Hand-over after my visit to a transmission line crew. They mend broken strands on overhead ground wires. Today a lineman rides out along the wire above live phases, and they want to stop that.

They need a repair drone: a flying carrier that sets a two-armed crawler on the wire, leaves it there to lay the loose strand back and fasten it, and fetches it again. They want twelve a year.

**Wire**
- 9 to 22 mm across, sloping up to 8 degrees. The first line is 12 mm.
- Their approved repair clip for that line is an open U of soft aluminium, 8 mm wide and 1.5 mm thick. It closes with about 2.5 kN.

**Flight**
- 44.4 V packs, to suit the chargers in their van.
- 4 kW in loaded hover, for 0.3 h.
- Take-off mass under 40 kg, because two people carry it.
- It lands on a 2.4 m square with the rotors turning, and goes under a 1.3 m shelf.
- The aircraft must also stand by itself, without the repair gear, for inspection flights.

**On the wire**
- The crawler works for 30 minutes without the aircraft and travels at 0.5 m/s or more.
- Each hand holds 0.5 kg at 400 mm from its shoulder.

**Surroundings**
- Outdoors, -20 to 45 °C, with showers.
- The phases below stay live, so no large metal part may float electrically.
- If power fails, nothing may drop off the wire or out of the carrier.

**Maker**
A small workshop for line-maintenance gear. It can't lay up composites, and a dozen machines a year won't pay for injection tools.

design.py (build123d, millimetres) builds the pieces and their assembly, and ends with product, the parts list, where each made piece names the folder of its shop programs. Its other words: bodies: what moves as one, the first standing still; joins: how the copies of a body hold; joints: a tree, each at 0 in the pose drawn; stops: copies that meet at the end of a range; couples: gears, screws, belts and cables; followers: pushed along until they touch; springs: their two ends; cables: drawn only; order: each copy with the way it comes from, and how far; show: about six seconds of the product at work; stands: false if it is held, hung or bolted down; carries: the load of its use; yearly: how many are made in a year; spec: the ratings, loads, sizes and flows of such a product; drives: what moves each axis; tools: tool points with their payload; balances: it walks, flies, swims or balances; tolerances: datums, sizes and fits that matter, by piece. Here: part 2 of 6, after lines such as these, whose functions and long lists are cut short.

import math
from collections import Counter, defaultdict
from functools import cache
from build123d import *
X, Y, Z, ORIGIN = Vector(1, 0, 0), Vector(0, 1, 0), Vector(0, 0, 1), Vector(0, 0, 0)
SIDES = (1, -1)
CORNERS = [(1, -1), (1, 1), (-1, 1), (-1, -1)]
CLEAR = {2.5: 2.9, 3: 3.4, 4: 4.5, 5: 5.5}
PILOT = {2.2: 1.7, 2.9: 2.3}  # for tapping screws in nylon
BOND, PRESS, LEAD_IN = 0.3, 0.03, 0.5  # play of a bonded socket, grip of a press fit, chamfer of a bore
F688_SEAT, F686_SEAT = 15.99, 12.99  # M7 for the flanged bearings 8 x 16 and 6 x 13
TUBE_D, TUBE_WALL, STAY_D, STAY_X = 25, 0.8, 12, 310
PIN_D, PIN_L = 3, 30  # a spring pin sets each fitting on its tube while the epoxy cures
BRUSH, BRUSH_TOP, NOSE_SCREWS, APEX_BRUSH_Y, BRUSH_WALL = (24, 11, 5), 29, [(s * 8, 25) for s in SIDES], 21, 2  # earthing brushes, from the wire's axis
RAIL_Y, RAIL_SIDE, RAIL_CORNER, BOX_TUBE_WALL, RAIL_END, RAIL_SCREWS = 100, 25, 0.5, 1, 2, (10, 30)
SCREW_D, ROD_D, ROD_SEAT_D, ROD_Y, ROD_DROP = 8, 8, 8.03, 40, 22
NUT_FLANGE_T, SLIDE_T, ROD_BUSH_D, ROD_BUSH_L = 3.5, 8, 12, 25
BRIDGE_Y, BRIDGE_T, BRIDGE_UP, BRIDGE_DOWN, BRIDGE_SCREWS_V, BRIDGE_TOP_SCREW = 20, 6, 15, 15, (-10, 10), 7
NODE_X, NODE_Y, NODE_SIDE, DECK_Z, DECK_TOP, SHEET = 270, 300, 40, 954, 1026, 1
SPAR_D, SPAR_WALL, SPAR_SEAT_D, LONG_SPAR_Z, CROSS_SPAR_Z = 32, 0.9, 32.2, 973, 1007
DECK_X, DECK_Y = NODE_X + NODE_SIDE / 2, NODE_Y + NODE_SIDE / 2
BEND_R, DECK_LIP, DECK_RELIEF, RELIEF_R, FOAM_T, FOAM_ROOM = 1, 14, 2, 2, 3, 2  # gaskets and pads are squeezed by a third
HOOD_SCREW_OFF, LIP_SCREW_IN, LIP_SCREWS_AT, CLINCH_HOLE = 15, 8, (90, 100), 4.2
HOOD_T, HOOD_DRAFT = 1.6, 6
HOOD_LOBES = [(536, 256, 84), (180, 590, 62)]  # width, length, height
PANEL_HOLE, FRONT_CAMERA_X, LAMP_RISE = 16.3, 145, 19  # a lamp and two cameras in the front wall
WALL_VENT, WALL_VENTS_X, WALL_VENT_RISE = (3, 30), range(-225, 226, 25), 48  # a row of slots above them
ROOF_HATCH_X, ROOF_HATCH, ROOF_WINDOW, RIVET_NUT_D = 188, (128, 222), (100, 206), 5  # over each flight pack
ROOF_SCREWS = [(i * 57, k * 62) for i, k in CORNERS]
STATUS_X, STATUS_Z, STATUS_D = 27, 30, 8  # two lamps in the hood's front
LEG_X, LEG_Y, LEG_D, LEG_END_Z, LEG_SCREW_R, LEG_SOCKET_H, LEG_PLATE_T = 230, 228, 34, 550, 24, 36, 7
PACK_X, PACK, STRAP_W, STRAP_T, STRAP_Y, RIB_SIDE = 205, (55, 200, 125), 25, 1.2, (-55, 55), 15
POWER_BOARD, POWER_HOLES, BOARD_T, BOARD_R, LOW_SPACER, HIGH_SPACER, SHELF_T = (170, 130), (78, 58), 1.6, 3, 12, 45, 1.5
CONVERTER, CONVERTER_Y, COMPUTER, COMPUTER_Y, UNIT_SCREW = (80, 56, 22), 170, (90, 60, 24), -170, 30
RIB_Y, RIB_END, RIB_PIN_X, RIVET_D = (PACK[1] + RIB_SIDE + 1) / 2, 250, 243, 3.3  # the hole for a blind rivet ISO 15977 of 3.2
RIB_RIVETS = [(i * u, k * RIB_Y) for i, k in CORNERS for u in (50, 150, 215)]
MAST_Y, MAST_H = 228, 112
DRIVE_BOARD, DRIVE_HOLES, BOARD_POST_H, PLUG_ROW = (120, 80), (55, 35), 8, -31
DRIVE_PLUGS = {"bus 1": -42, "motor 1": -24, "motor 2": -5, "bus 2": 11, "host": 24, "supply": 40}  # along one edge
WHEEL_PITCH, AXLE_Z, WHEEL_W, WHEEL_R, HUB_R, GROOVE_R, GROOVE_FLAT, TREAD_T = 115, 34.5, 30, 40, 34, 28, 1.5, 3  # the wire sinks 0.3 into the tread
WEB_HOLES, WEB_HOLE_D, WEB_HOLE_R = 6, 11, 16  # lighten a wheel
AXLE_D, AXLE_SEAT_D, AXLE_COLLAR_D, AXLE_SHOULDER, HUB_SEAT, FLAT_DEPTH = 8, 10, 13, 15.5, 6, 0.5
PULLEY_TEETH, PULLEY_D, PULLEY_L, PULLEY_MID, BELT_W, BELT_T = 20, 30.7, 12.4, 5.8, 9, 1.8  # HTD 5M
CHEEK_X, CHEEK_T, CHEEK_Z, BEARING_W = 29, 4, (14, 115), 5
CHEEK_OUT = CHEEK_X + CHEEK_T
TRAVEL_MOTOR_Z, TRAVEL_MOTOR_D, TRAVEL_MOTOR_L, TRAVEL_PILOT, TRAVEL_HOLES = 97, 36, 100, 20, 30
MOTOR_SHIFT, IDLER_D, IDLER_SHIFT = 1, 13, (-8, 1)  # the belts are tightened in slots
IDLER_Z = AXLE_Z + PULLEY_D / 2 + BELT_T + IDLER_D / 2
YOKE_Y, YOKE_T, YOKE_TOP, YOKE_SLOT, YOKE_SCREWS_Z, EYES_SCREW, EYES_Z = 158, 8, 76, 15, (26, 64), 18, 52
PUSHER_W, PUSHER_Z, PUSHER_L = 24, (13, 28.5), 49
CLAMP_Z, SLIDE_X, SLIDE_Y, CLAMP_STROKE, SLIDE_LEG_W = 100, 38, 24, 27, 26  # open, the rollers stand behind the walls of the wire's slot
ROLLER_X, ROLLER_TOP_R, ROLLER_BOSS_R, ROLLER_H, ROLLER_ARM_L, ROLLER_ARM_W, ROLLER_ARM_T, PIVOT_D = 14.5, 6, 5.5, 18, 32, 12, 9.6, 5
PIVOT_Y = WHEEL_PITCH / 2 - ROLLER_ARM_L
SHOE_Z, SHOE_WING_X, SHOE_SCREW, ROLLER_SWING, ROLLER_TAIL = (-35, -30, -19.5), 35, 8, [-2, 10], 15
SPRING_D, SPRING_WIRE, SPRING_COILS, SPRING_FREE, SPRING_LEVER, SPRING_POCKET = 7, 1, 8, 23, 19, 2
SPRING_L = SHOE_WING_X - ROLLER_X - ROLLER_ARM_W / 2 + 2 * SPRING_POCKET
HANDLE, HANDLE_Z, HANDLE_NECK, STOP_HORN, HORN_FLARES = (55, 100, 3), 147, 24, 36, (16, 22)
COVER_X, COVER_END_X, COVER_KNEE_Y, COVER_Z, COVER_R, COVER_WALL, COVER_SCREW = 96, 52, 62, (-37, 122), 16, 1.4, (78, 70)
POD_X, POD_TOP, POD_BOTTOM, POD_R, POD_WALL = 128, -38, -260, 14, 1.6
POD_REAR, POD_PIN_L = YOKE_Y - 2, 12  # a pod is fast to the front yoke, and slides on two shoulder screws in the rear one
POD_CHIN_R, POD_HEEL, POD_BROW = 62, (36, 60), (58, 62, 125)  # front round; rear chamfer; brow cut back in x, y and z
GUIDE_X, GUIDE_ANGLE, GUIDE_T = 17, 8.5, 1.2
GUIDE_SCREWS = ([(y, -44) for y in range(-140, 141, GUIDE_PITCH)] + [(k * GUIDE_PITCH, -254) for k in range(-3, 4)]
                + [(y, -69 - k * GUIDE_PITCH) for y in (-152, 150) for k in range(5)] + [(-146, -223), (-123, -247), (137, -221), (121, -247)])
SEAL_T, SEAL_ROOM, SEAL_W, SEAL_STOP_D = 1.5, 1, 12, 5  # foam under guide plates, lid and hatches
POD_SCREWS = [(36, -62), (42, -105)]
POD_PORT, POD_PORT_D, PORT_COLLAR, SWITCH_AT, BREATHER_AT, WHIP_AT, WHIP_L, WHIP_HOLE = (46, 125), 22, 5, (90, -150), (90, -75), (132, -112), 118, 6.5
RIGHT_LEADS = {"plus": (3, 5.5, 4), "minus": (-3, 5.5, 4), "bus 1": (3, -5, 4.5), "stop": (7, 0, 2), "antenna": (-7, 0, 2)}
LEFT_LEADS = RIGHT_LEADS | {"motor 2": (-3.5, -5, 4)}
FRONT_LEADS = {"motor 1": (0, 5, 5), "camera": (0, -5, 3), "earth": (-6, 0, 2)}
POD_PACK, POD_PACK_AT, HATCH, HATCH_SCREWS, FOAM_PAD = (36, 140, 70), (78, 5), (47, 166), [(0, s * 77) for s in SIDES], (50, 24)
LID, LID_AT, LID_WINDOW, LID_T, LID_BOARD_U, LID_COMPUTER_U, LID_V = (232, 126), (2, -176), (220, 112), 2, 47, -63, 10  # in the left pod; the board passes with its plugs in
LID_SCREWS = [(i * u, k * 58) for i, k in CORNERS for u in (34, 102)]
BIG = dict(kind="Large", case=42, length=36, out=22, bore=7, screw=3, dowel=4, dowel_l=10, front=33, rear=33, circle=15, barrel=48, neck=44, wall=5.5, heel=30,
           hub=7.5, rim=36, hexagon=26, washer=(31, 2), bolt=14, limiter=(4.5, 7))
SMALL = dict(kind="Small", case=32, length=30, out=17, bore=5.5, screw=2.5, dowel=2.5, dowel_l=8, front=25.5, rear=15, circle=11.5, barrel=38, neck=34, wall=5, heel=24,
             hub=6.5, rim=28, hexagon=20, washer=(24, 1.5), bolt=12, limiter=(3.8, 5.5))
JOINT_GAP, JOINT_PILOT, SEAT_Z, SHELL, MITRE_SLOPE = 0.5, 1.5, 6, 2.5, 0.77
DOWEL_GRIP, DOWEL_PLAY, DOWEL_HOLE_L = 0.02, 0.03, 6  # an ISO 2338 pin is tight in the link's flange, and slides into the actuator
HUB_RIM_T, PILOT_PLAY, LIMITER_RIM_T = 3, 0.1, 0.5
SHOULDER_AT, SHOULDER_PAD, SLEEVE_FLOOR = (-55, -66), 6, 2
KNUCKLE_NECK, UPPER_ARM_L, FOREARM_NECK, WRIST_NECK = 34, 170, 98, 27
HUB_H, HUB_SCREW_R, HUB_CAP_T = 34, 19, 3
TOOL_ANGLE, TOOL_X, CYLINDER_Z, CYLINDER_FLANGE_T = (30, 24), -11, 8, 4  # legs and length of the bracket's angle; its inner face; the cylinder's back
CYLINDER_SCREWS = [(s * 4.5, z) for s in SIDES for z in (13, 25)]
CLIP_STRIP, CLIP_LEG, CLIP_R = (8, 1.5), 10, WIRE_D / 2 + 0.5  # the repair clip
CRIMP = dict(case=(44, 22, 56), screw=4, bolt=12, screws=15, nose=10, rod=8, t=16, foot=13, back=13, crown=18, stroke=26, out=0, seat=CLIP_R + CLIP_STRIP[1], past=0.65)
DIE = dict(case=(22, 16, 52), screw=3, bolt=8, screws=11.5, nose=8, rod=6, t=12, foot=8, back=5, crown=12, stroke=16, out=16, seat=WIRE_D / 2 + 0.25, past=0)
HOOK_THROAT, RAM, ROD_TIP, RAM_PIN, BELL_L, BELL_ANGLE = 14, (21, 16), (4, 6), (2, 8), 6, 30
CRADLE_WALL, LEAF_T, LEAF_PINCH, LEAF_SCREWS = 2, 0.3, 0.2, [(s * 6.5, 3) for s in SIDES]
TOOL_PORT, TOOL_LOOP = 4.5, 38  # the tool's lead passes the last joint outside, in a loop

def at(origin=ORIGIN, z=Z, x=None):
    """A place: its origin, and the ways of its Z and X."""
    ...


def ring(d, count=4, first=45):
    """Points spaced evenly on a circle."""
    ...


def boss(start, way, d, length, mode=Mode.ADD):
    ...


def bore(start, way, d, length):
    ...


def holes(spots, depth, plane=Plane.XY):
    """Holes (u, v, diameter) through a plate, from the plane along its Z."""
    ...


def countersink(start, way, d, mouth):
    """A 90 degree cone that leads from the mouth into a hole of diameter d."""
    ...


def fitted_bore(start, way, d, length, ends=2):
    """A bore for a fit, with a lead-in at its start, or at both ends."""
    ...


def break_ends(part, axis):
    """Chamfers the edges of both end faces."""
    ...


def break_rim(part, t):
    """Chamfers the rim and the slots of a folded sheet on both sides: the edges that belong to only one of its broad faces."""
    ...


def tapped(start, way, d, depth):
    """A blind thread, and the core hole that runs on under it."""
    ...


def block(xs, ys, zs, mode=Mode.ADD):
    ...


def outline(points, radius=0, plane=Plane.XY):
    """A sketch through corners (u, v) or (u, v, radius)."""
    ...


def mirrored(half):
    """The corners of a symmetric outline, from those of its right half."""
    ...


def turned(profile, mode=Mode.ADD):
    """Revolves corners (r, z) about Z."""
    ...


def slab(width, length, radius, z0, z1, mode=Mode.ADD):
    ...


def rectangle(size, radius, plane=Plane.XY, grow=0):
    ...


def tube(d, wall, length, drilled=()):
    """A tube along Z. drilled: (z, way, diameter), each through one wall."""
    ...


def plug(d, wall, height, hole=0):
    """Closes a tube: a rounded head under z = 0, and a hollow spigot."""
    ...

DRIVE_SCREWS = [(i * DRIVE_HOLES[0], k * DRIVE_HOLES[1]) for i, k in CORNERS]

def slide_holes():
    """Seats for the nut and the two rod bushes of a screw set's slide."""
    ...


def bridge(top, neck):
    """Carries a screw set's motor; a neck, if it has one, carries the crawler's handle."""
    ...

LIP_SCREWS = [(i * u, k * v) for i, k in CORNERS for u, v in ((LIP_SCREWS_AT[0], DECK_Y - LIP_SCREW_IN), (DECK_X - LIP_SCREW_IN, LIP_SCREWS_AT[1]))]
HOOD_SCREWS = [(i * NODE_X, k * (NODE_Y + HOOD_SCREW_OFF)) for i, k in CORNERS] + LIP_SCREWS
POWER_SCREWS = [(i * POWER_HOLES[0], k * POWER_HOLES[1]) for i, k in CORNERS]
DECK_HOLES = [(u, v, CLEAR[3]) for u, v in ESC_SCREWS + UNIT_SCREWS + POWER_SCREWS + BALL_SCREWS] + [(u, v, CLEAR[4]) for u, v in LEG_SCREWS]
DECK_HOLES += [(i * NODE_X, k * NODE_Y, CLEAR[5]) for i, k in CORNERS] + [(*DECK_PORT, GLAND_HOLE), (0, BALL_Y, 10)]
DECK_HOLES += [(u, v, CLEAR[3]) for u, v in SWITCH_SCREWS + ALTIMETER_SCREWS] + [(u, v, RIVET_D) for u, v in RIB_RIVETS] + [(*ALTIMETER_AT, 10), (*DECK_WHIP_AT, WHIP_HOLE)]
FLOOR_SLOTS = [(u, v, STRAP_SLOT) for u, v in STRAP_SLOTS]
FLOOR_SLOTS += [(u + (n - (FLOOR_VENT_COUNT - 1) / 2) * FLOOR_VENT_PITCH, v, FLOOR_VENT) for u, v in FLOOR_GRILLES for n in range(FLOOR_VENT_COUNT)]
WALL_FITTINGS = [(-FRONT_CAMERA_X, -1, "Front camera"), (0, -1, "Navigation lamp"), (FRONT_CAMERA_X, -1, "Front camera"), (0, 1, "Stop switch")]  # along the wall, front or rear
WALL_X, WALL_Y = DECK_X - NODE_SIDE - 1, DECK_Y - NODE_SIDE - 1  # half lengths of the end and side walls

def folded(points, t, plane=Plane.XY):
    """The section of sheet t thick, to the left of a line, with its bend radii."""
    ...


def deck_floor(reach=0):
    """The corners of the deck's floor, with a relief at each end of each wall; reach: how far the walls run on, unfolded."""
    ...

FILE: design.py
@cache
def make_deck_tray():
    top = DECK_TOP - DECK_Z + SHEET
    with BuildPart() as part:
        extrude(outline(deck_floor()), SHEET)
        for way, out, half in ((X, DECK_X, WALL_Y), (-X, DECK_X, WALL_Y), (Y, DECK_Y, WALL_X), (-Y, DECK_Y, WALL_X)):
            wall = [(out - 3, 0), (out, 0), (out, top), (out - DECK_LIP, top)]
            extrude(folded(wall, SHEET, Plane(ORIGIN, way, way.cross(Z))), half, both=True)
        extrude([rectangle(size, 1, Plane((u, v, 0))).face() for u, v, size in FLOOR_SLOTS], SHEET, mode=Mode.SUBTRACT)
        extrude([rectangle(WALL_VENT, 1, Plane((u, -DECK_Y, WALL_VENT_RISE), X, Y)).face() for u in WALL_VENTS_X], SHEET, mode=Mode.SUBTRACT)
        break_rim(part, SHEET)
        holes(DECK_HOLES, SHEET)
        holes([(u, v, CLINCH_HOLE) for u, v in LIP_SCREWS], SHEET, Plane.XY.offset(top - SHEET))
        for u, k, _ in WALL_FITTINGS:
            bore((u, k * DECK_Y, LAMP_RISE), Y * -k, PANEL_HOLE, SHEET)
    return part.part


@cache
def make_deck_rib():
    """Carries the floor from spar to spar, and stops the packs lengthwise"""
    with BuildPart() as part:
        with BuildSketch(Plane.YZ):
            Rectangle(RIB_SIDE, RIB_SIDE)
            Rectangle(RIB_SIDE - 2 * BOX_TUBE_WALL, RIB_SIDE - 2 * BOX_TUBE_WALL, mode=Mode.SUBTRACT)
        extrude(amount=RIB_END, both=True)
        for u in {u for u, _ in RIB_RIVETS}:
            bore((u, 0, 0), -Z, RIVET_D, RIB_SIDE)
        for s in SIDES:
            bore((s * RIB_PIN_X, -RIB_SIDE, 0), Y, PIN_D, 2 * RIB_SIDE)
    return part.part


@cache
def make_rib_hanger():
    """Hangs the end of a deck rib from a long spar"""
    rise, inner, pin = LONG_SPAR_Z - DECK_Z, (RIB_SIDE + BOND) / 2, RIB_PIN_X - NODE_X
    half = inner + 4
    with BuildPart() as part:
        block((pin - 8, 0), (-half, half), (0, RIB_SIDE + 4))
        boss((0, -half, rise), Y, SPAR_D + 5, 2 * half)
        block((pin - 8, RIB_END - NODE_X + 0.5), (-inner, inner), (0, RIB_SIDE + BOND / 2), Mode.SUBTRACT)
        fitted_bore((0, -half, rise), Y, SPAR_D + BOND, 2 * half)
        bore((pin, -half, RIB_SIDE / 2), Y, PIN_D + 0.1, 2 * half)
    return part.part


@cache
def make_antenna_mast():
    """Lifts a satellite antenna over the deck's rim, under the hood"""
    with BuildPart() as part:
        turned([(7.5, 0), (18, 0), (18, 2), (9, 5), (9, MAST_H - 5), (18, MAST_H - 2), (18, MAST_H), (7.5, MAST_H)])
    return part.part


def hood_holes(d, depth):
    for u, v in HOOD_SCREWS:
        bore((u, v, 0), Z, d, depth)
    for i, k in CORNERS:
        bore((i * NODE_X, k * NODE_Y, 0), Z, 10, depth)


@cache
def make_hood_gasket():
    """Keeps out rain from above; the deck drains through its floor, and is not tight."""
    x, y, dx, dy = DECK_X - DECK_LIP, DECK_Y - DECK_LIP, DECK_X - NODE_SIDE, DECK_Y - NODE_SIDE
    with BuildPart() as part:
        slab(2 * DECK_X, 2 * DECK_Y, 4, 0, FOAM_T)
        extrude(outline(mirrored([(dx, -y), (dx, -dy), (x, -dy), (x, dy), (dx, dy), (dx, y)]), 3), FOAM_T, mode=Mode.SUBTRACT)
        hood_holes(6.2, FOAM_T)
    return part.part


@cache
def hood_form(skin):
    """The cross of two lobes on a flange: the hood's inside, or with its skin the outside."""
    with BuildPart() as part:
        for width, length, height in HOOD_LOBES:
            with BuildSketch():
                RectangleRounded(width + 2 * skin, length + 2 * skin, 24 + skin)
            extrude(amount=height + skin, taper=HOOD_DRAFT)
        crowns = [face for face in part.faces().filter_by(Plane.XY) if face.center().Z > 50]
        rims = [e for face in crowns for e in face.edges() if face.center().Z > HOOD_LOBES[0][2] - 1 or abs(e.center().Y) > HOOD_LOBES[0][1] / 2]
        fillet(rims, 7 + skin)
    return part.part


HOOD_FRONT = Vector(0, -math.cos(math.radians(HOOD_DRAFT)), math.sin(math.radians(HOOD_DRAFT)))
STATUS_SPOTS = [Vector(s * STATUS_X, STATUS_Z * math.tan(math.radians(HOOD_DRAFT)) - HOOD_LOBES[1][1] / 2 - HOOD_T, STATUS_Z) for s in SIDES]
ROOF_Z = HOOD_LOBES[0][2] + HOOD_T
ROOF_NUTS = [Vector(s * ROOF_HATCH_X + u, v, ROOF_Z) for s in SIDES for u, v in ROOF_SCREWS]


@cache
def hood_blank():
    with BuildPart() as part:
        slab(2 * DECK_X, 2 * DECK_Y, 4, 0, HOOD_T)
        add(hood_form(HOOD_T))
        add(hood_form(0), mode=Mode.SUBTRACT)
        hood_holes(CLEAR[3], HOOD_T)
        for s in SIDES:
            roof = Plane((s * ROOF_HATCH_X, 0, HOOD_LOBES[0][2]))
            extrude(rectangle(ROOF_WINDOW, 5, roof), HOOD_T, mode=Mode.SUBTRACT)
    return part.part


@cache
def make_hood():
    with BuildPart() as part:
        add(hood_blank())
        for spot in STATUS_SPOTS:
            bore(spot + HOOD_FRONT, -HOOD_FRONT, STATUS_D, 5)
        for spot in ROOF_NUTS:
            bore(spot, -Z, RIVET_NUT_D, HOOD_T)
    return part.part


@cache
def make_roof_hatch():
    """Comes off by hand to change a flight pack"""
    with BuildPart() as part:
        slab(*ROOF_HATCH, 12, 0, BOARD_T)  # of the boards' laminate: metal would float on the hood
        break_ends(part, Axis.Z)
        holes([(u, v, CLEAR[4]) for u, v in ROOF_SCREWS], BOARD_T)
    return part.part


@cache
def make_roof_gasket():
    with BuildPart() as part:
        slab(*ROOF_HATCH, 12, 0, FOAM_T)
        slab(*ROOF_WINDOW, 5, 0, FOAM_T, Mode.SUBTRACT)
        holes([(u, v, RIVET_NUT_D + 3) for u, v in ROOF_SCREWS], FOAM_T)
    return part.part


LEG_TOP, LEG_FOOT_H = DECK_Z - SHEET - 4, 8


@cache
def make_leg():
    return tube(LEG_D, TUBE_WALL, LEG_TOP - LEG_END_Z - LEG_FOOT_H)


@cache
def make_leg_foot():
    return plug(LEG_D, TUBE_WALL, LEG_FOOT_H, hole=4)


@cache
def make_leg_socket():
    r = (LEG_D + BOND) / 2
    with BuildPart() as part:
        turned([(r - 4, 0), (LEG_SCREW_R + 4, 0), (LEG_SCREW_R + 4, 3), (r + 3, 12), (r + 2, LEG_SOCKET_H), (r + LEAD_IN, LEG_SOCKET_H), (r, LEG_SOCKET_H - LEAD_IN), (r, 4), (r - 4, 4)])
        for u, v in ring(2 * LEG_SCREW_R):
            boss((u, v, 0), Z, 10, 13)
            bore((u, v, 0), Z, 5, 10)  # for an M4 insert
    return part.part


@cache
def make_leg_bracket():
    """Inside the deck: leads a leg's bending, and the weight of the floor, into the long spar"""
    reach, rise, half = NODE_X - LEG_X, LONG_SPAR_Z - DECK_Z, LEG_SCREW_R
    with BuildPart() as part:
        extrude(outline([(-half, -half, 6), (reach, -half, 0), (reach, half, 0), (-half, half, 6)]), LEG_PLATE_T)
        boss((reach, -half, rise), Y, SPAR_D + 5, 2 * half)
        for s in SIDES:
            extrude(outline([(2 - half, LEG_PLATE_T), (reach, LEG_PLATE_T), (reach - 5, rise + SPAR_D / 2 + 1)], plane=Plane.XZ.offset(8 * s)), 2, both=True)
        fitted_bore((reach, -half, rise), Y, SPAR_D + BOND, 2 * half)
        holes([(u, v, CLEAR[4]) for u, v in ring(2 * LEG_SCREW_R)], LEG_PLATE_T)
    return part.part


def board(size, screws, thickness=BOARD_T, hole=3.2):
    with BuildPart() as part:
        slab(*size, BOARD_R, 0, thickness)
        for u, v in screws:
            bore((u, v, 0), Z, hole, thickness)
    return part.part


@cache
def make_power_board():
    return board(POWER_BOARD, POWER_SCREWS)


@cache
def make_drive_board():
    pegs = [DRIVE_PLUGS[name] for name in ("bus 1", "bus 2", "host")] + [DRIVE_PLUGS[name] + s * u for name, u in (("motor 1", 3.85), ("motor 2", 2.35)) for s in SIDES]  # of Micro-Fit 3.0 sockets
    with BuildPart() as part:
        add(board(DRIVE_BOARD, DRIVE_SCREWS))
        holes([(u, PLUG_ROW - 4.3, 3) for u in pegs], BOARD_T)
    return part.part


@cache
def make_avionics_shelf():
    """Carries the flight controller above the power board"""
    x, y = POWER_BOARD[0] / 2, POWER_BOARD[1] / 2
    with BuildPart() as part:
        extrude(outline(mirrored([(x - 40, -38), (x - 14, -y), (x, -y), (x, y), (x - 14, y), (x - 40, 38)]), 4), SHELF_T)
        for u, v in POWER_SCREWS:
            bore((u, v, 0), Z, CLEAR[3], SHELF_T)
    return part.part


# Crawler: frame and travel drive. Cheeks are drawn with X along the wire and Y up, yokes with X across it; all is hidden by the covers

WHEELS_Y = (-WHEEL_PITCH, 0, WHEEL_PITCH)
YOKE_MID = YOKE_Y + YOKE_T / 2


CHEEK_SEATS = [(y, AXLE_Z, F688_SEAT) for y in WHEELS_Y] + [(0, CLAMP_Z, F688_SEAT)] + [(s * ROD_Y, CLAMP_Z - ROD_DROP, ROD_SEAT_D) for s in SIDES]
CHEEK_THREADS = [(s * COVER_SCREW[0], COVER_SCREW[1], 3) for s in SIDES]
BRIDGE_SCREWS = [(s * BRIDGE_Y, CLAMP_Z + v) for s in SIDES for v in BRIDGE_SCREWS_V]
TRAVEL_SCREWS = [(s * WHEEL_PITCH + u, TRAVEL_MOTOR_Z + v) for s in SIDES for u, v in ring(TRAVEL_HOLES)]
YOKE_SCREWS = [(s * YOKE_MID, v) for s in SIDES for v in YOKE_SCREWS_Z]
SUNK_HEAD = 6.8  # ISO 10642 M3


@cache
def cheek_blank():
    end, (low, top) = YOKE_Y + YOKE_T, CHEEK_Z
    windows = [[(16, 21), (88, 21), (50, 44), (50, 58), (38, 65), (16, 48)], [(101, 27), (101, 64), (65, 64), (65, 48)], [(50, 76), (94, 76), (94, 108), (30, 108), (30, 93)],
               [(130, 21), (154, 21), (154, 70), (140, 84), (132, 74), (108, 74), (108, 52), (130, 50)]]
    with BuildPart() as part:
        extrude(outline(mirrored([(end, low), (end, YOKE_TOP), (end - 7, YOKE_TOP), (WHEEL_PITCH + 19, top)]), 2), CHEEK_T)
        extrude(outline(mirrored([(6, 50), (28, 68), (12, 83)]), 4), CHEEK_T, mode=Mode.SUBTRACT)
        for window in windows:
            for s in SIDES:
                extrude(outline([(s * u, v) for u, v in window], 3), CHEEK_T, mode=Mode.SUBTRACT)
        slots = [(s * WHEEL_PITCH, TRAVEL_MOTOR_Z, TRAVEL_PILOT + 0.2, 2 * MOTOR_SHIFT) for s in SIDES] + [(u, v, CLEAR[3], 2 * MOTOR_SHIFT) for u, v in TRAVEL_SCREWS]
        slots += [(s * WHEEL_PITCH / 2, IDLER_Z + sum(IDLER_SHIFT) / 2, CLEAR[4], IDLER_SHIFT[1] - IDLER_SHIFT[0]) for s in SIDES]
        with BuildSketch():
            for u, v, width, shift in slots:
                with Locations((u, v)):
                    SlotCenterToCenter(shift, width, rotation=90)
        extrude(amount=CHEEK_T, mode=Mode.SUBTRACT)
    return part.part


@cache
def make_cheek():
    """The same on both sides, so it has the motor's holes at both ends."""
    with BuildPart() as part:
        add(cheek_blank())
        for u, v, d in CHEEK_SEATS:
            fitted_bore((u, v, 0), Z, d, CHEEK_T)
        holes(CHEEK_THREADS + [(u, v, CLEAR[3]) for u, v in BRIDGE_SCREWS + YOKE_SCREWS], CHEEK_T)
        with Locations(*[at((u, v, CHEEK_T), -Z) for u, v in BRIDGE_SCREWS]):
            Cone(SUNK_HEAD / 2, CLEAR[3] / 2, (SUNK_HEAD - CLEAR[3]) / 2, align=(Align.CENTER, Align.CENTER, Align.MIN), mode=Mode.SUBTRACT)
    return part.part


@cache
def make_yoke():
    """Closes an end of the frame, straddles the wire and carries both pods. Its pocketed face, +Z, looks inward."""
    knee, toe = CHEEK_Z[0] - 1, POD_SCREWS[1][1] - 9
    half = [(YOKE_SLOT, 16, 12), (YOKE_SLOT, POD_TOP, 20), (YOKE_SLOT + 12, toe, 4), (COVER_END_X - 1, toe, 6), (COVER_END_X - 1, -14, 12), (CHEEK_X, knee - 4, 4), (CHEEK_X, YOKE_TOP, 2)]
    with BuildPart() as part:
        extrude(outline(mirrored(half)), YOKE_T)
        pockets = [mirrored([(17, 21), (17, 41), (9, 46), (9, 58), (17, 63), (17, 72)])]
        pockets += [[(s * 19, -2), (s * 19, -38), (s * 21, -53), (s * 47, -53), (s * 47, -16), (s * 29, 2)] for s in SIDES]
        pockets += [[(s * 24, -71), (s * 27, -96), (s * 47, -96), (s * 47, -71)] for s in SIDES]
        for pocket in pockets:
            extrude(outline(pocket, 3.5, Plane.XY.offset(BRUSH_WALL)), YOKE_T, mode=Mode.SUBTRACT)
        for s in SIDES:
            bore((s * EYES_SCREW, EYES_Z, 0), Z, CLEAR[3], YOKE_T)
            bore((s * EYES_SCREW, EYES_Z, YOKE_T), -Z, 6, 3.2)
            for u, v in POD_SCREWS:
                bore((s * u, v, 0), Z, PIVOT_D + 0.3, YOKE_T)
            for v in YOKE_SCREWS_Z:
                tapped((s * CHEEK_X, v, YOKE_T / 2), X * -s, 3, 7.5)
        bore((0, YOKE_TOP - 11, 0), Z, 8, YOKE_T)  # way of the camera's lead
        holes([(u, v, CLEAR[3]) for u, v in NOSE_SCREWS], BRUSH_WALL)
    return part.part


@cache
def make_die_pusher():
    """On the front yoke: the travel drive pushes the die through it, and not through the arm. The crimp jaws work under it"""
    with BuildPart() as part:
        extrude(outline(mirrored([(PUSHER_W / 2, v) for v in PUSHER_Z]), 2), PUSHER_L)
        chamfer(part.edges().group_by(Axis.Z)[-1], 1)
        holes([(u, v, PILOT[2.9]) for u, v in NOSE_SCREWS], 10)
    return part.part


@cache
def make_clamp_bridge():
    return bridge(HANDLE_Z - CLAMP_Z, True)


HANDLE_SCREWS = [(i * BRIDGE_TOP_SCREW, k * BRIDGE_Y) for i, k in CORNERS]
HORN_Y = -HANDLE[1] / 2 - HANDLE[2]
HANDLE_LINE = [(HORN_Y - HORN_FLARES[0], STOP_HORN + HORN_FLARES[0]), (HORN_Y, STOP_HORN), (HORN_Y, 0), (HANDLE[1] / 2, 0), (HANDLE[1] / 2 + HORN_FLARES[1], HORN_FLARES[1])]


@cache
def make_handle():
    """The low rear horn passes under the grab's front bar and the tall one docks on it; both flares lead the bars down onto the handle."""
    with BuildPart() as part:
        extrude(folded(HANDLE_LINE, HANDLE[2], Plane.YZ), HANDLE[0] / 2, both=True)
        holes([(u, v, CLEAR[3]) for u, v in HANDLE_SCREWS], HANDLE[2])
    return part.part


def groove(depth, rim):
    """A wheel's V of 90 degrees, so far under the tread's surface, from -Z to +Z."""
    floor, flat = GROOVE_R - depth, GROOVE_FLAT + depth * 0.4
    half = [(floor, flat), (rim, flat + rim - floor), (rim, WHEEL_W / 2)]
    return [(r, -z) for r, z in reversed(half)] + half


def wheel_hub_blank():
    dish = [(HUB_R - 2, WHEEL_W / 2), (HUB_R - 11, HUB_SEAT), (AXLE_SEAT_D / 2 + LEAD_IN, HUB_SEAT), (AXLE_SEAT_D / 2, HUB_SEAT - LEAD_IN)]
    with BuildPart() as part:
        turned(groove(TREAD_T, HUB_R) + dish + [(r, -z) for r, z in reversed(dish)])
    return part.part


@cache
def make_wheel_hub():
    with BuildPart() as part:
        add(wheel_hub_blank())
        with PolarLocations(WEB_HOLE_R, WEB_HOLES):
            Hole(WEB_HOLE_D / 2)
    return part.part


@cache
def make_wheel_tread():
    with BuildPart() as part:
        turned(groove(0, WHEEL_R) + groove(TREAD_T, HUB_R)[::-1])
    return part.part


AXLE_FLAT = (AXLE_SHOULDER + PULLEY_MID - 3, AXLE_SHOULDER + PULLEY_MID + 3)


def axle_blank():
    """The hub is pressed on a knurl, up to the collar."""
    r, seat, collar = AXLE_D / 2, (AXLE_SEAT_D + PRESS) / 2, AXLE_COLLAR_D / 2
    end = [(r, AXLE_SHOULDER), (r, CHEEK_OUT - LEAD_IN), (r - LEAD_IN, CHEEK_OUT), (0, CHEEK_OUT)]
    middle = [(collar, -AXLE_SHOULDER), (collar, -HUB_SEAT), (seat, -HUB_SEAT), (seat, HUB_SEAT + 1), (seat - 0.1, HUB_SEAT + 2), (seat - 0.1, AXLE_SHOULDER)]
    with BuildPart() as part:
        turned([(u, -z) for u, z in reversed(end)] + middle + end)
    return part.part


@cache
def make_axle():
    with BuildPart() as part:
        add(axle_blank())
        for s in SIDES:
            block((AXLE_D / 2 - FLAT_DEPTH, AXLE_D), (-AXLE_D, AXLE_D), [s * z for z in AXLE_FLAT], Mode.SUBTRACT)
    return part.part


@cache
def make_shaft_spacer():
    return tube(10.5, 1.2, PULLEY_L)


# Crawler: wire clamp

CLIP_X, CLIP_D, CLIP_W = SLIDE_X + ROD_BUSH_L + CLAMP_STROKE, 6, 0.8


@cache
def make_clamp_rod():
    r = ROD_D / 2
    half = [(r, CLIP_X), (CLIP_D / 2, CLIP_X), (CLIP_D / 2, CLIP_X + CLIP_W), (r, CLIP_X + CLIP_W), (r, CLIP_X + 3 - LEAD_IN), (r - LEAD_IN, CLIP_X + 3), (0, CLIP_X + 3)]
    with BuildPart() as part:
        turned([(u, -z) for u, z in reversed(half)] + half)  # grooves for DIN 6799 clips
    return part.part


@cache
def make_clamp_slide():
    foot, left, right = SHOE_Z[2] - CLAMP_Z, SLIDE_Y - SLIDE_LEG_W / 2, SLIDE_Y + SLIDE_LEG_W / 2
    with BuildPart() as part:
        extrude(outline([(left, foot, 1), (right, foot, 1), (right, -46, 12), (ROD_Y + 10, -ROD_DROP - 8), (ROD_Y + 10, -ROD_DROP + 8), (13, 13), (-13, 13),
                         (-ROD_Y - 10, -ROD_DROP + 8), (-ROD_Y - 10, -ROD_DROP - 9), (left - 14, -40, 12), (left, -58, 12)], 6), SLIDE_T)
        extrude(outline([(-27, -24), (0, -32), (27, -32), (27, -14), (15, -5), (10, -13), (-18, -13)], 3.5), SLIDE_T, mode=Mode.SUBTRACT)
        extrude(outline([(left + 5, foot + 16), (right - 5, foot + 16), (right - 5, -40), (left + 5, -40)], 6), SLIDE_T, mode=Mode.SUBTRACT)
        slide_holes()
        for s in SIDES:
            tapped((SLIDE_Y + s * SHOE_SCREW, foot, SLIDE_T / 2), Y, 3, 9)
    return part.part


ROLLER_ARM_Z = SHOE_Z[1] + 0.2
SPRING_Z = ROLLER_ARM_Z + ROLLER_ARM_T / 2


@cache
def make_clamp_shoe():
    """Carries two roller arms: the middle block stops their tails, the wings seat their springs, and the noses end their swing."""
    side = lambda along, angle: ROLLER_X + ROLLER_ARM_W / 2 / math.cos(math.radians(angle)) + along * math.tan(math.radians(angle))
    out, nose, stop = SLIDE_X + SLIDE_T, SPRING_LEVER + 8, side(2 - ROLLER_TAIL, ROLLER_SWING[0])
    wing, near, far = PIVOT_Y + nose + 4, side(nose, ROLLER_SWING[1]), side(nose + 4, ROLLER_SWING[1])
    both = lambda half: half + [(u, -v, r) for u, v, r in reversed(half)]
    walls = [(out, wing, 2), (far, wing, 1), (near, wing - 4, 1), (SHOE_WING_X, wing - 4, 3.5), (SHOE_WING_X, PIVOT_Y - 6, 3.5), (stop, PIVOT_Y - 6, 1)]
    with BuildPart() as part:
        extrude(outline(both([(out, wing, 2), (far - 3, wing, 2), (ROLLER_X - 6, PIVOT_Y + 6, 4)]), plane=Plane.XY.offset(SHOE_Z[0])), SHOE_Z[1] - SHOE_Z[0])
        extrude(outline(both(walls), plane=Plane.XY.offset(SHOE_Z[1])), SHOE_Z[2] - SHOE_Z[1])
        for s in SIDES:
            bore((ROLLER_X, s * PIVOT_Y, SHOE_Z[0]), Z, 4, 6)
            bore((out - SLIDE_T / 2, s * SHOE_SCREW, SHOE_Z[0]), Z, CLEAR[3], 20)
            bore((out - SLIDE_T / 2, s * SHOE_SCREW, SHOE_Z[0]), Z, 6, 3.2)
            bore((SHOE_WING_X, s * (PIVOT_Y + SPRING_LEVER), SPRING_Z), X, SPRING_D + 0.5, SPRING_POCKET)
    return part.part


@cache
def make_roller_arm():
    """Pivot at the origin, roller along +X; the spring's pocket looks toward +Y."""
    with BuildPart() as part:
        extrude(outline([(-ROLLER_TAIL, -ROLLER_ARM_W / 2, 2), (ROLLER_ARM_L + 6, -ROLLER_ARM_W / 2, 5), (ROLLER_ARM_L + 6, ROLLER_ARM_W / 2, 5), (-ROLLER_TAIL, ROLLER_ARM_W / 2, 2)]), ROLLER_ARM_T / 2, both=True)
        fitted_bore((0, 0, -ROLLER_ARM_T / 2), Z, PIVOT_D + 0.05, ROLLER_ARM_T)
        bore((ROLLER_ARM_L, 0, -ROLLER_ARM_T), Z, 4, 2 * ROLLER_ARM_T)
        bore((SPRING_LEVER, ROLLER_ARM_W / 2, 0), -Y, SPRING_D + 0.5, SPRING_POCKET)
    return part.part


ROLLER_FOOT = ROLLER_ARM_Z + ROLLER_ARM_T


@cache
def make_clamp_roller():
    """A 45 degree cone that wedges the wire up into the wheels."""
    r, rim = PIVOT_D / 2 + 0.05, ROLLER_TOP_R + ROLLER_H
    with BuildPart() as part:
        turned([(r, ROLLER_FOOT + 0.1), (ROLLER_BOSS_R, ROLLER_FOOT + 0.1), (ROLLER_BOSS_R, -ROLLER_H - 1), (rim, -ROLLER_H - 1), (rim, -ROLLER_H), (ROLLER_TOP_R, 0), (4.25, 0), (4.25, ROLLER_FOOT + 15.8), (r, ROLLER_FOOT + 15.8)])
    return part.part


@cache
def make_roller_spring():
    return tube(SPRING_D, SPRING_WIRE, SPRING_L)


# Crawler: pods and covers

def guide_plane(side):
    """The sloping inner face of a pod; its Z looks into the wire's slot."""
    a = math.radians(GUIDE_ANGLE)
    return Plane((side * GUIDE_X, 0, POD_TOP), Y * -side, Vector(-side * math.cos(a), 0, -math.sin(a)))


def on_guide(side, y, z):
    return Vector(side * (GUIDE_X + (POD_TOP - z) * math.tan(math.radians(GUIDE_ANGLE))), y, z)


def pod_side(inset=0):
    """A pod seen from the side."""
    front, rear, top, bottom = inset - YOKE_Y, POD_REAR - inset, POD_TOP - inset, POD_BOTTOM + inset
    ease = inset * 0.4
    return [(front, top, POD_R - inset), (front, bottom, POD_CHIN_R - inset), (YOKE_Y - POD_HEEL[0] - ease, bottom, 30 - inset), (rear, POD_BOTTOM + POD_HEEL[1] + ease, 40 - inset), (rear, top, POD_R - inset)]


def on_slope(points, side=-1):
    """Points (y, z, ...) of a pod's side, in the plane of its guide plate."""
    return [(-side * y, (z - POD_TOP) / math.cos(math.radians(GUIDE_ANGLE)), *more) for y, z, *more in points]


@cache
def pod_form(side, wall):
    """A pod's outside, or the room within its wall: a core with its brow cut back, and a round of POD_R over all."""
    brow = [Vector(side * (POD_X - POD_BROW[0]), -YOKE_Y, POD_TOP), Vector(side * POD_X, -YOKE_Y + POD_BROW[1], POD_TOP), Vector(side * POD_X, -YOKE_Y, POD_TOP - POD_BROW[2])]
    out = (brow[1] - brow[0]).cross(brow[2] - brow[0]).normalized() * -side
    with BuildPart() as core:
        extrude(outline(pod_side(POD_R), plane=Plane.YZ), side * (POD_X - POD_R))
        split(bisect_by=Plane(brow[0] - out * POD_R * 0.7, z_dir=out), keep=Keep.BOTTOM)
        offset(amount=POD_R - wall)
    return core.part


LID_PLANE = Plane((-POD_X, *LID_AT), -Y, X)
POD_ENDS = {-1: -YOKE_Y, 1: POD_REAR}
POD_PORTS = {1: {1: "Right port seal"}, -1: {1: "Left port seal", -1: "Front port seal"}}
PACK_BAY, PACK_TOP, PACK_SOCKET_V = (POD_PACK[0] + 1, POD_PACK[1] + 1), LID_T + FOAM_ROOM + POD_PACK[2], POD_PACK[1] / 2 - 18


def hatch_plane(side):
    return Plane((side * POD_PACK_AT[0], POD_PACK_AT[1], POD_BOTTOM), X, Z)


def doorway(plane, size, window, depth, screws):
    """A window of some depth, a rebate for a flush plate and its gasket, and bosses for M3 inserts; the plane's Z looks into the pod."""
    ledge = LID_T + SEAL_ROOM
    extrude(rectangle(size, 10, plane.offset(0.5), 2), ledge + 1.5)
    extrude(rectangle(size, 8.3, plane.offset(-1), 0.3), ledge + 1, mode=Mode.SUBTRACT)
    extrude(rectangle(window, 0.5, plane), depth, mode=Mode.SUBTRACT)
    for u, v in screws:
        seat = plane.from_local_coords((u, v, ledge))
        boss(seat, plane.z_dir, 9, 8.5)
        bore(seat, plane.z_dir, 4, 6.5)

def pod(side):
    """What both pods share: shell, shoulder pad, ribs, the rim for the guide plate, bosses for the yokes, and a bay in the floor for a pack."""
    (y, z), rim, floor = SHOULDER_AT, guide_plane(side).offset(-SEAL_ROOM), hatch_plane(side)
    with BuildPart() as inside:
        for inset, mode in ((-1, Mode.ADD), (SEAL_W, Mode.SUBTRACT)):
            extrude(outline(on_slope(pod_side(inset), side), plane=rim), POD_WALL, both=True, mode=mode)
        boss((side * (POD_X - SHOULDER_PAD), y, z), X * side, BIG["barrel"] + 12, SHOULDER_PAD)
        for u in (y - 26, y + 26):
            extrude(outline([(side * 18, POD_TOP), (side * POD_X, POD_TOP), (side * POD_X, -114), (side * (POD_X - 16), -104), (side * (POD_X - 30), POD_TOP - 20), (side * 18, POD_TOP - 10)], plane=Plane.XZ.offset(-u)), 1, both=True)
        for k, end in POD_ENDS.items():
            block((side * 18, side * 54), (end - 4 * k, end), (POD_TOP, POD_SCREWS[1][1] - 12))
            for u, v in POD_SCREWS:
                boss((side * u, end, v), Y * -k, 12, 12)
        for u, v in GUIDE_SCREWS:
            boss(on_guide(side, u, v), -rim.z_dir, 6.5, 9)
        add(pod_form(side, POD_WALL / 2), mode=Mode.INTERSECT)
    with BuildPart() as part:
        add(pod_form(side, 0))
        add(pod_form(side, POD_WALL), mode=Mode.SUBTRACT)
        add(inside.part)
        split(bisect_by=rim, keep=Keep.BOTTOM)
        boss((side * (POD_X - SHOULDER_PAD), y, z), X * side, BIG["barrel"] + 2, SHOULDER_PAD + 0.5)
        bore((side * (POD_X + 1), y, z), X * -side, 16, 10)
        for u, v in ring(BIG["rear"]):
            bore((side * (POD_X + 1), y + u, z + v), X * -side, BIG["limiter"][0], 10)
        for k, end in POD_ENDS.items():
            for u, v in POD_SCREWS:
                bore((side * u, end, v), Y * -k, 5, 10)  # for an M4 insert
        for u, v in GUIDE_SCREWS:
            boss(on_guide(side, u, v), -rim.z_dir, SEAL_STOP_D, 2 * SEAL_ROOM)
            bore(on_guide(side, u, v), -rim.z_dir, PILOT[2.2], 7)
        for k in POD_PORTS[side]:
            port = Vector(side * POD_PORT[0], k * POD_PORT[1], POD_TOP)
            boss(port - Z, Z, POD_PORT_D + 3, PORT_COLLAR + 1)
            bore(port, Z, POD_PORT_D, PORT_COLLAR)
            bore(port, -Z, POD_PORT_D - 2, 4)
        extrude(rectangle(PACK_BAY, 2, floor.offset(1), POD_WALL), PACK_TOP + POD_WALL - 1)
        doorway(floor, HATCH, PACK_BAY, PACK_TOP, HATCH_SCREWS)
        bore(floor.from_local_coords((0, PACK_SOCKET_V, PACK_TOP)), Z, PANEL_HOLE, POD_WALL)
        bore((side * BREATHER_AT[0], POD_REAR, BREATHER_AT[1]), -Y, PANEL_HOLE, 4)
    return part.part


@cache
def make_right_pod():
    """The stop switch looks to the rear"""
    with BuildPart() as part:
        add(pod(1))
        bore((SWITCH_AT[0], POD_REAR, SWITCH_AT[1]), -Y, PANEL_HOLE, 4)
        bore((POD_X, *WHIP_AT), -X, WHIP_HOLE, 4)
    return part.part


@cache
def make_left_pod():
    """Board and computer come out with the lid in its side"""
    with BuildPart() as part:
        add(pod(-1))
        doorway(LID_PLANE, LID, LID_WINDOW, LID_T + SEAL_ROOM + 2, LID_SCREWS)
    return part.part


def door(size, screws):
    with BuildPart() as part:
        slab(*size, 8, 0, LID_T)
        holes([(u, v, CLEAR[3]) for u, v in screws], LID_T)
    return part.part


@cache
def make_pack_hatch():
    with BuildPart() as part:
        add(door(HATCH, HATCH_SCREWS))
        for u, v in HATCH_SCREWS:
            countersink((u, v, 0), Z, CLEAR[3], SUNK_HEAD)
    return part.part


LID_BOARD_SCREWS = [(LID_BOARD_U + u, LID_V + v) for u, v in DRIVE_SCREWS]
LID_COMPUTER_SCREWS = [(LID_COMPUTER_U + s * UNIT_SCREW, LID_V) for s in SIDES]


@cache
def make_pod_lid():
    """Carries the drive board, and is the computer's heat sink."""
    return door(LID, LID_SCREWS + LID_BOARD_SCREWS + LID_COMPUTER_SCREWS)


def door_gasket(size, window, screws):
    """The inserts stand through it, and set its squeeze."""
    with BuildPart() as part:
        slab(*size, 8, 0, SEAL_T)
        slab(*window, 0.5, 0, SEAL_T, Mode.SUBTRACT)
        for u, v in screws:
            boss((u, v, 0), Z, 9, SEAL_T)
        holes([(u, v, SEAL_STOP_D + 0.2) for u, v in screws], SEAL_T)
    return part.part


@cache
def make_hatch_gasket():
    return door_gasket(HATCH, PACK_BAY, HATCH_SCREWS)


@cache
def make_lid_gasket():
    return door_gasket(LID, LID_WINDOW, LID_SCREWS)


@cache
def make_guide_plate():
    """Closes a pod, and leads the wire up into the wheels; turned over for the other side."""
    with BuildPart() as part:
        extrude(outline(on_slope(pod_side(0.5))), GUIDE_T)
        holes([(u, v, 2.6) for u, v in on_slope(GUIDE_SCREWS)], GUIDE_T)
    return part.part


@cache
def make_guide_gasket():
    with BuildPart() as part:
        extrude(outline(on_slope(pod_side(0.5))), SEAL_T)
        extrude(outline(on_slope(pod_side(SEAL_W))), SEAL_T, mode=Mode.SUBTRACT)
        holes([(u, v, SEAL_STOP_D + 0.2) for u, v in on_slope(GUIDE_SCREWS)], SEAL_T)
    return part.part


def port_seal(leads):
    """A foam plug that is threaded on the leads before their plugs are fitted; it is a little larger than its port."""
    with BuildPart() as part:
        boss(ORIGIN, Z, POD_PORT_D + 1, PORT_COLLAR)
        holes(leads, PORT_COLLAR)
    return part.part


@cache
def make_right_port_seal():
    return port_seal(RIGHT_LEADS.values())


@cache
def make_left_port_seal():
    return port_seal([(-u, v, d) for u, v, d in LEFT_LEADS.values()])


@cache
def make_front_port_seal():
    return port_seal([(-u, v, d) for u, v, d in FRONT_LEADS.values()])


@cache
def cover_form(wall):
    end, r = YOKE_Y - 0.5 - COVER_R, COVER_R
    with BuildPart() as part:
        half = [(COVER_END_X - r + 4, -end, 4), (COVER_X - r, -COVER_KNEE_Y, 60), (COVER_X - r, COVER_KNEE_Y, 60), (COVER_END_X - r + 4, end, 4)]
        extrude(outline(mirrored(half), plane=Plane.XY.offset(COVER_Z[0] - 10)), COVER_Z[1] - r - COVER_Z[0] + 10)
        offset(amount=r - wall)
    return part.part


MOTOR_LEAD_AT = (TRAVEL_MOTOR_D / 2 + 3.5 - WHEEL_PITCH, TRAVEL_MOTOR_Z)  # a notch in the motor's hole, so that the cover comes off over the lead


def cover(motor):
    """Half of the hood over wheels and clamp; the travel motor stands out through the right one."""
    with BuildPart() as posts:
        for s in SIDES:
            boss((CHEEK_OUT, s * COVER_SCREW[0], COVER_SCREW[1]), X, 10, COVER_X)
        add(cover_form(COVER_WALL / 2), mode=Mode.INTERSECT)
    with BuildPart() as part:
        add(cover_form(0))
        add(cover_form(COVER_WALL), mode=Mode.SUBTRACT)
        add(posts.part)
        block((0.2, COVER_X + 1), (-YOKE_Y, YOKE_Y), (COVER_Z[0], COVER_Z[1] + 1), Mode.INTERSECT)
        for s in SIDES:
            block((0, CHEEK_OUT + 0.4), (s * (YOKE_Y - 8), s * YOKE_Y), (COVER_Z[0], YOKE_TOP + 10), Mode.SUBTRACT)
            block((0, HANDLE_NECK / 2 + 0.5), (s * (BRIDGE_Y - BRIDGE_T / 2 - 0.5), s * (BRIDGE_Y + BRIDGE_T / 2 + 0.5)), (COVER_Z[1] - 4, COVER_Z[1]), Mode.SUBTRACT)
            bore((CHEEK_OUT, s * COVER_SCREW[0], COVER_SCREW[1]), X, CLEAR[3], 5)
            bore((CHEEK_OUT + 4, s * COVER_SCREW[0], COVER_SCREW[1]), X, 6.5, COVER_X)
        if motor:
            bore((CHEEK_OUT, -WHEEL_PITCH, TRAVEL_MOTOR_Z), X, TRAVEL_MOTOR_D + 2 * MOTOR_SHIFT + 1, COVER_X)
            bore((CHEEK_OUT + 10, *MOTOR_LEAD_AT), X, 9, COVER_X)
    return part.part


@cache
def make_right_cover():
    return cover(True)


@cache
def make_left_cover():
    return cover(False)


# Arms

def face_z(size):
    """From a barrel's origin to the face of the link that its actuator turns."""
    return SEAT_Z + size["length"] + size["wall"] + JOINT_GAP


def slant(size):
    """The mitre between a housing and its cap; its Z looks into the housing."""
    r = size["barrel"] / 2
    return Plane((-r, 0, -r), Y, Vector(-MITRE_SLOPE, 0, 1))


def dowel_spots(size, origin=ORIGIN):
    """Two dowels clock a joint."""
    return [Vector(origin) + Y * s * size["circle"] / 2 for s in SIDES]


def flange_holes(size, t):
    """The pilot recess, cable way, screw holes and dowel holes of a flange that stands on z = 0."""
    fitted_bore(ORIGIN, Z, size["out"] + PILOT_PLAY, JOINT_PILOT, ends=1)
    holes([(0, 0, size["bore"])] + [(u, v, CLEAR[size["screw"]]) for u, v in ring(size["circle"])] + [(p.X, p.Y, size["dowel"] - DOWEL_GRIP) for p in dowel_spots(size)], t)


def hub_form(size, plane, play=0, mode=Mode.ADD):
    """A hub's rim and hexagon, or with play their seat in a link."""
    boss(plane.origin, plane.z_dir, size["rim"] + play, HUB_RIM_T, mode)
    extrude(outline(ring((size["hexagon"] + play) / math.cos(math.pi / 6), 6, 30), 3, plane), size["hub"], mode=mode)


def link_hub(size):
    """Bonded in a link's foot, which it grips between its rim and the washer: the joint's screws clamp only metal"""
    with BuildPart() as part:
        hub_form(size, Plane.XY)
        flange_holes(size, size["hub"])
    return part.part


@cache
def make_large_hub():
    return link_hub(BIG)


@cache
def make_small_hub():
    return link_hub(SMALL)


def hub_washer(size):
    d, t = size["washer"]
    with BuildPart() as part:
        boss(ORIGIN, Z, d, t)
        holes([(0, 0, size["bore"] + 0.5)] + [(u, v, CLEAR[size["screw"]]) for u, v in ring(size["circle"])], t)
    return part.part


@cache
def make_large_hub_washer():
    return hub_washer(BIG)


@cache
def make_small_hub_washer():
    return hub_washer(SMALL)


def housing(size, neck, waist=0):
    """An L-shaped link: its neck, along -X, bolts to one actuator, and its barrel, along Z, holds the next."""
    r, n, top = size["barrel"] / 2, size["neck"] / 2, face_z(size) - JOINT_GAP
    deck = top - size["wall"]
    skin = [(-neck, r - 0.5), (-neck + 4, r - 0.5), (-neck * 0.55, n - waist, 150), (-r - 4, n), (0, n)] if waist else [(-neck, n), (0, n)]
    room = [(-neck + size["hub"], skin[0][1] - SHELL - 1)] + [(x, v - SHELL, *round_) for x, v, *round_ in skin[2 if waist else 1:]]
    with BuildPart() as part:
        turned([(0, -r - 2), (r, -r - 2), (r, top, 1.5), (0, top)])
        revolve(outline([(-neck, 0), *skin, (0, 0)]), Axis.X)
        revolve(outline([(room[0][0], 0), *room, (0, 0)]), Axis.X, mode=Mode.SUBTRACT)
        bore((0, 0, deck), -Z, size["case"] + 0.5, 100)
        mitre = [(x, (x + r) * MITRE_SLOPE - r) for x in (-r - 1, r + 1)]
        extrude(outline(mitre + [(r + 1, -r - 5), (-r - 1, -r - 5)], plane=Plane.XZ), r + 1, both=True, mode=Mode.SUBTRACT)
        bore((0, 0, deck), Z, size["out"] + 1, size["wall"])
        for u, v in ring(size["front"]):
            bore((u, v, deck), Z, size["limiter"][0], size["wall"])
            bore((u, v, top), -Z, size["limiter"][1] + 0.2, size["screw"] + LIMITER_RIM_T)
        hub_form(size, Plane((-neck, 0, 0), Z, X), BOND, Mode.SUBTRACT)
    return part.part


def housing_cap(size):
    """Closes the mitre; two screws in deep posts hold it to the actuator's back."""
    r, heel = size["barrel"] / 2, size["heel"]
    with BuildPart() as part:
        turned([(0, -heel), (r, -heel, heel - r - 0.5), (r, r), (r - 2, r), (r - 2, 2 - heel, heel - r - 2.5), (0, 2 - heel)])
        split(bisect_by=slant(size).offset(-0.2), keep=Keep.BOTTOM)
        for s in SIDES:
            v = s * size["rear"] / 2
            boss((0, v, 1 - heel), Z, 8.2, heel + SEAT_Z - 1)
            bore((0, v, -heel), Z, 6, heel + SEAT_Z - 4)
            bore((0, v, 0), Z, CLEAR[3], SEAT_Z)
    return part.part


@cache
def make_knuckle():
    return housing(BIG, KNUCKLE_NECK)


@cache
def make_forearm():
    return housing(SMALL, FOREARM_NECK, waist=2)


@cache
def make_wrist():
    return housing(SMALL, WRIST_NECK)


@cache
def make_knuckle_cap():
    return housing_cap(BIG)


@cache
def make_wrist_cap():
    return housing_cap(SMALL)


@cache
def make_tool_cap():
    """The last cap of an arm: the tool's lead leaves through it."""
    with BuildPart() as part:
        add(housing_cap(SMALL))
        bore(ORIGIN, -Z, TOOL_PORT, SMALL["heel"])
    return part.part


def beam(wall):
    """The upper arm's waisted shank, or the room in it."""
    with BuildPart() as part:
        for x, wide, high in ((6, 40, 29), (0.25 * UPPER_ARM_L, 36, 28), (0.5 * UPPER_ARM_L, 32, 27), (0.75 * UPPER_ARM_L, 36, 28), (UPPER_ARM_L - 6, 40, 29)):
            with BuildSketch(Plane((x, 0, HUB_H / 2 + 1), Y, X)):
                RectangleRounded(wide - 2 * wall, high - 2 * wall, 12 - wall)
        loft()
    return part.part


@cache
def make_upper_arm():
    r = BIG["barrel"] / 2
    with BuildPart() as part:
        add(beam(0))
        for x in (0, UPPER_ARM_L):
            boss((x, 0, 0), Z, 2 * r, HUB_H)
        add(beam(SHELL), mode=Mode.SUBTRACT)
        for x in (0, UPPER_ARM_L):
            boss((x, 0, 0), Z, 2 * r - SHELL, BIG["hub"])
            bore((x, 0, BIG["hub"]), Z, 2 * (r - SHELL), HUB_H)
            hub_form(BIG, Plane((x, 0, 0)), BOND, Mode.SUBTRACT)
            for s in SIDES:
                boss((x, s * HUB_SCREW_R, BIG["hub"]), Z, 6.5, HUB_H - BIG["hub"])
                bore((x, s * HUB_SCREW_R, HUB_H), -Z, PILOT[2.2], 7)
    return part.part


@cache
def make_hub_cap():
    r = BIG["barrel"] / 2
    with BuildPart() as part:
        turned([(0, 0), (r, 0), (r, HUB_CAP_T, HUB_CAP_T - 0.5), (0, HUB_CAP_T)])
        bore(ORIGIN, Z, 28, 1.4)
        for s in SIDES:
            bore((0, s * HUB_SCREW_R, 0), Z, 2.6, HUB_CAP_T)
            bore((0, s * HUB_SCREW_R, 1.5), Z, 4.6, HUB_CAP_T)
    return part.part


def sleeve_l(size):
    return SLEEVE_FLOOR + size["length"] + size["wall"]


def sleeve_blank(size, spigot):
    """A cup round an actuator that stands in line with its link."""
    r, inner, hole = size["barrel"] / 2 - 1, size["case"] / 2 + 0.1, 8 if not spigot else 4
    foot = [(hole, -JOINT_PILOT + 0.1), (spigot / 2, -JOINT_PILOT + 0.1), (spigot / 2, 0)] if spigot else [(hole, 0)]
    with BuildPart() as part:
        turned([*foot, (r, 0), (r, sleeve_l(size) - LEAD_IN), (r - LEAD_IN, sleeve_l(size)), (inner + LEAD_IN, sleeve_l(size)), (inner, sleeve_l(size) - LEAD_IN), (inner, SLEEVE_FLOOR), (hole, SLEEVE_FLOOR)])
    return part.part


def sleeve(size, spigot):
    with BuildPart() as part:
        add(sleeve_blank(size, spigot))
        for u, v in ring(size["rear"], first=0):
            bore((u, v, -2), Z, CLEAR[3], 5)
    return part.part


@cache
def make_shoulder_sleeve():
    return sleeve(BIG, 0)


@cache
def make_roll_sleeve():
    return sleeve(SMALL, BIG["out"])


# Tools: a bracket on the last actuator carries an electric cylinder, which drives the moving jaw into a hook on its own flange.
# Jaws are drawn with Y along the tool, Z along the wire and the hook's mouth toward +X

@cache
def make_tool_bracket():
    (leg, length), t = TOOL_ANGLE, SMALL["wall"]
    heel = TOOL_X - t
    with BuildPart() as part:
        extrude(outline([(heel, 0), (heel + leg, 0), (heel + leg, t), (TOOL_X, t), (TOOL_X, leg), (heel, leg)], plane=Plane.XZ), length / 2, both=True)
        flange_holes(SMALL, t)
        holes([(y, z, CLEAR[3]) for y, z in CYLINDER_SCREWS], t, Plane.YZ.offset(heel))
    return part.part


def jaw_face(tool):
    """From the cylinder's flange to where the jaws meet, on the wire's axis."""
    return tool["foot"] + 1 + RAM[1] + tool["stroke"]


def toe(tool):
    return tool["screws"] + tool["screw"] + 0.5


def thread_depth(tool):
    return tool["bolt"] - CYLINDER_FLANGE_T + 1


@cache
def hook(crimp):
    tool = CRIMP if crimp else DIE
    face, back, lip = jaw_face(tool), -HOOK_THROAT - tool["back"], RAM[0] / 2
    top = face + tool["crown"]
    with BuildPart() as part:
        extrude(outline([(back, 0, 2), (toe(tool), 0, 1), (toe(tool), tool["foot"], 2), (-HOOK_THROAT, tool["foot"], 3.2), (-HOOK_THROAT, face, 3.2), (lip + 1, face, 0.5),
                         (lip + 1, top, lip), (back, top, tool["crown"])]), tool["t"] / 2, both=True)
        bore((0, face - tool["past"], -tool["t"]), Z, 2 * tool["seat"], 2 * tool["t"])
        if crimp:
            extrude(outline(mirrored([(tool["seat"] + 1, face), (tool["seat"] - 1.5, face + 4)])), tool["t"], both=True, mode=Mode.SUBTRACT)  # leads the clip's legs in
    return part.part


def hook_holes(tool):
    fitted_bore(ORIGIN, Y, tool["nose"], tool["foot"], ends=1)
    for s in SIDES:
        tapped((s * tool["screws"], 0, 0), Y, tool["screw"], thread_depth(tool))


def ram(tool, z0, z1):
    """A moving jaw's block, its seat, and the hole for the pin through the rod's tip."""
    extrude(outline(mirrored([(RAM[0] / 2, 0, 1), (RAM[0] / 2, RAM[1])]), plane=Plane.XY.offset(z0)), z1 - z0)
    holes([(0, RAM[1] + tool["past"], 2 * tool["seat"]), (0, ROD_TIP[1] / 2, RAM_PIN[0])], z1 - z0, Plane.XY.offset(z0))


def bell_mouth(v):
    """The cone in the die's leading face, which gathers the strand."""
    with Locations((0, v, (DIE["t"] - BELL_L) / 2)):
        Cone(DIE["seat"], DIE["seat"] + BELL_L * math.tan(math.radians(BELL_ANGLE)), BELL_L, mode=Mode.SUBTRACT)


def rod_hole():
    d, depth = ROD_TIP
    bore(ORIGIN, Y, d, depth)
    with Locations(at(Y * depth, Y)):
        Cone(d / 2, 0, 0.3 * d, align=(Align.CENTER, Align.CENTER, Align.MIN), mode=Mode.SUBTRACT)


@cache
def make_fixed_die():
    """With its mate, a hardened ring that is shut on sound wire and pushed toward the break, to lay the loose strand back."""
    with BuildPart() as part:
        add(hook(False))
        hook_holes(DIE)
        bell_mouth(jaw_face(DIE))
    return part.part


def moving_die_blank():
    with BuildPart() as part:
        ram(DIE, -DIE["t"] / 2, DIE["t"] / 2)
    return part.part


@cache
def make_moving_die():
    with BuildPart() as part:
        add(moving_die_blank())
        rod_hole()
        bell_mouth(RAM[1])
    return part.part


@cache
def make_fixed_crimp_jaw():
    """Curls the clip's legs round wire and strand; the jaws meet when the ring is squeezed by 1.3."""
    with BuildPart() as part:
        add(hook(True))
        hook_holes(CRIMP)
    return part.part


CRADLE_FACE = CLIP_STRIP[0] / 2 - LEAF_PINCH


def cradle_blank():
    wall = Plane.XY.offset(-CLIP_STRIP[0] / 2 - CRADLE_WALL)
    with BuildPart() as part:
        ram(CRIMP, -CLIP_STRIP[0] / 2, CRADLE_FACE)
        ram(DIE, wall.origin.Z, -CLIP_STRIP[0] / 2)
        holes([(u, v, 2.5) for u, v in LEAF_SCREWS], CLIP_STRIP[0] + CRADLE_WALL, wall)
    return part.part


@cache
def make_moving_crimp_jaw():
    """A cradle: the clip lies in its pocket, pinched between the wall and the leaf spring"""
    with BuildPart() as part:
        add(cradle_blank())
        rod_hole()
    return part.part


@cache
def make_clip_spring():
    """The clip bends it aside by LEAF_PINCH, and is held with about 10 N."""
    with BuildPart() as part:
        extrude(outline(mirrored([(RAM[0] / 2, 0), (RAM[0] / 2, RAM[1] - 2)]), 1), LEAF_T)
        holes([(0, RAM[1], 2 * CLIP_R)] + [(u, v, CLEAR[2.5]) for u, v in LEAF_SCREWS], LEAF_T)
    return part.part


@cache
def make_repair_clip():
    """Open, as it is loaded for each flight; closed, its legs butt and it is upset onto the wire with 2.5 kN"""
    width, t = CLIP_STRIP
    with BuildPart() as part:
        with BuildSketch():
            for r, mode in ((CLIP_R + t, Mode.ADD), (CLIP_R, Mode.SUBTRACT)):
                Circle(r, mode=mode)
                Rectangle(2 * r, CLIP_LEG, align=(Align.CENTER, Align.MIN), mode=mode)
        extrude(amount=width / 2, both=True)
    return part.part


# Bought parts, drawn to their outer sizes

def hex_socket(af, top, depth):
    with BuildSketch(Plane.XY.offset(top)) as socket:
        RegularPolygon(af / 2, 6, major_radius=False)
    extrude(socket.sketch, -depth, mode=Mode.SUBTRACT)


def hexagon(af, z0, z1):
    with BuildSketch(Plane.XY.offset(z0)) as flats:
        RegularPolygon(af / 2, 6, major_radius=False)
    extrude(flats.sketch, z1 - z0)
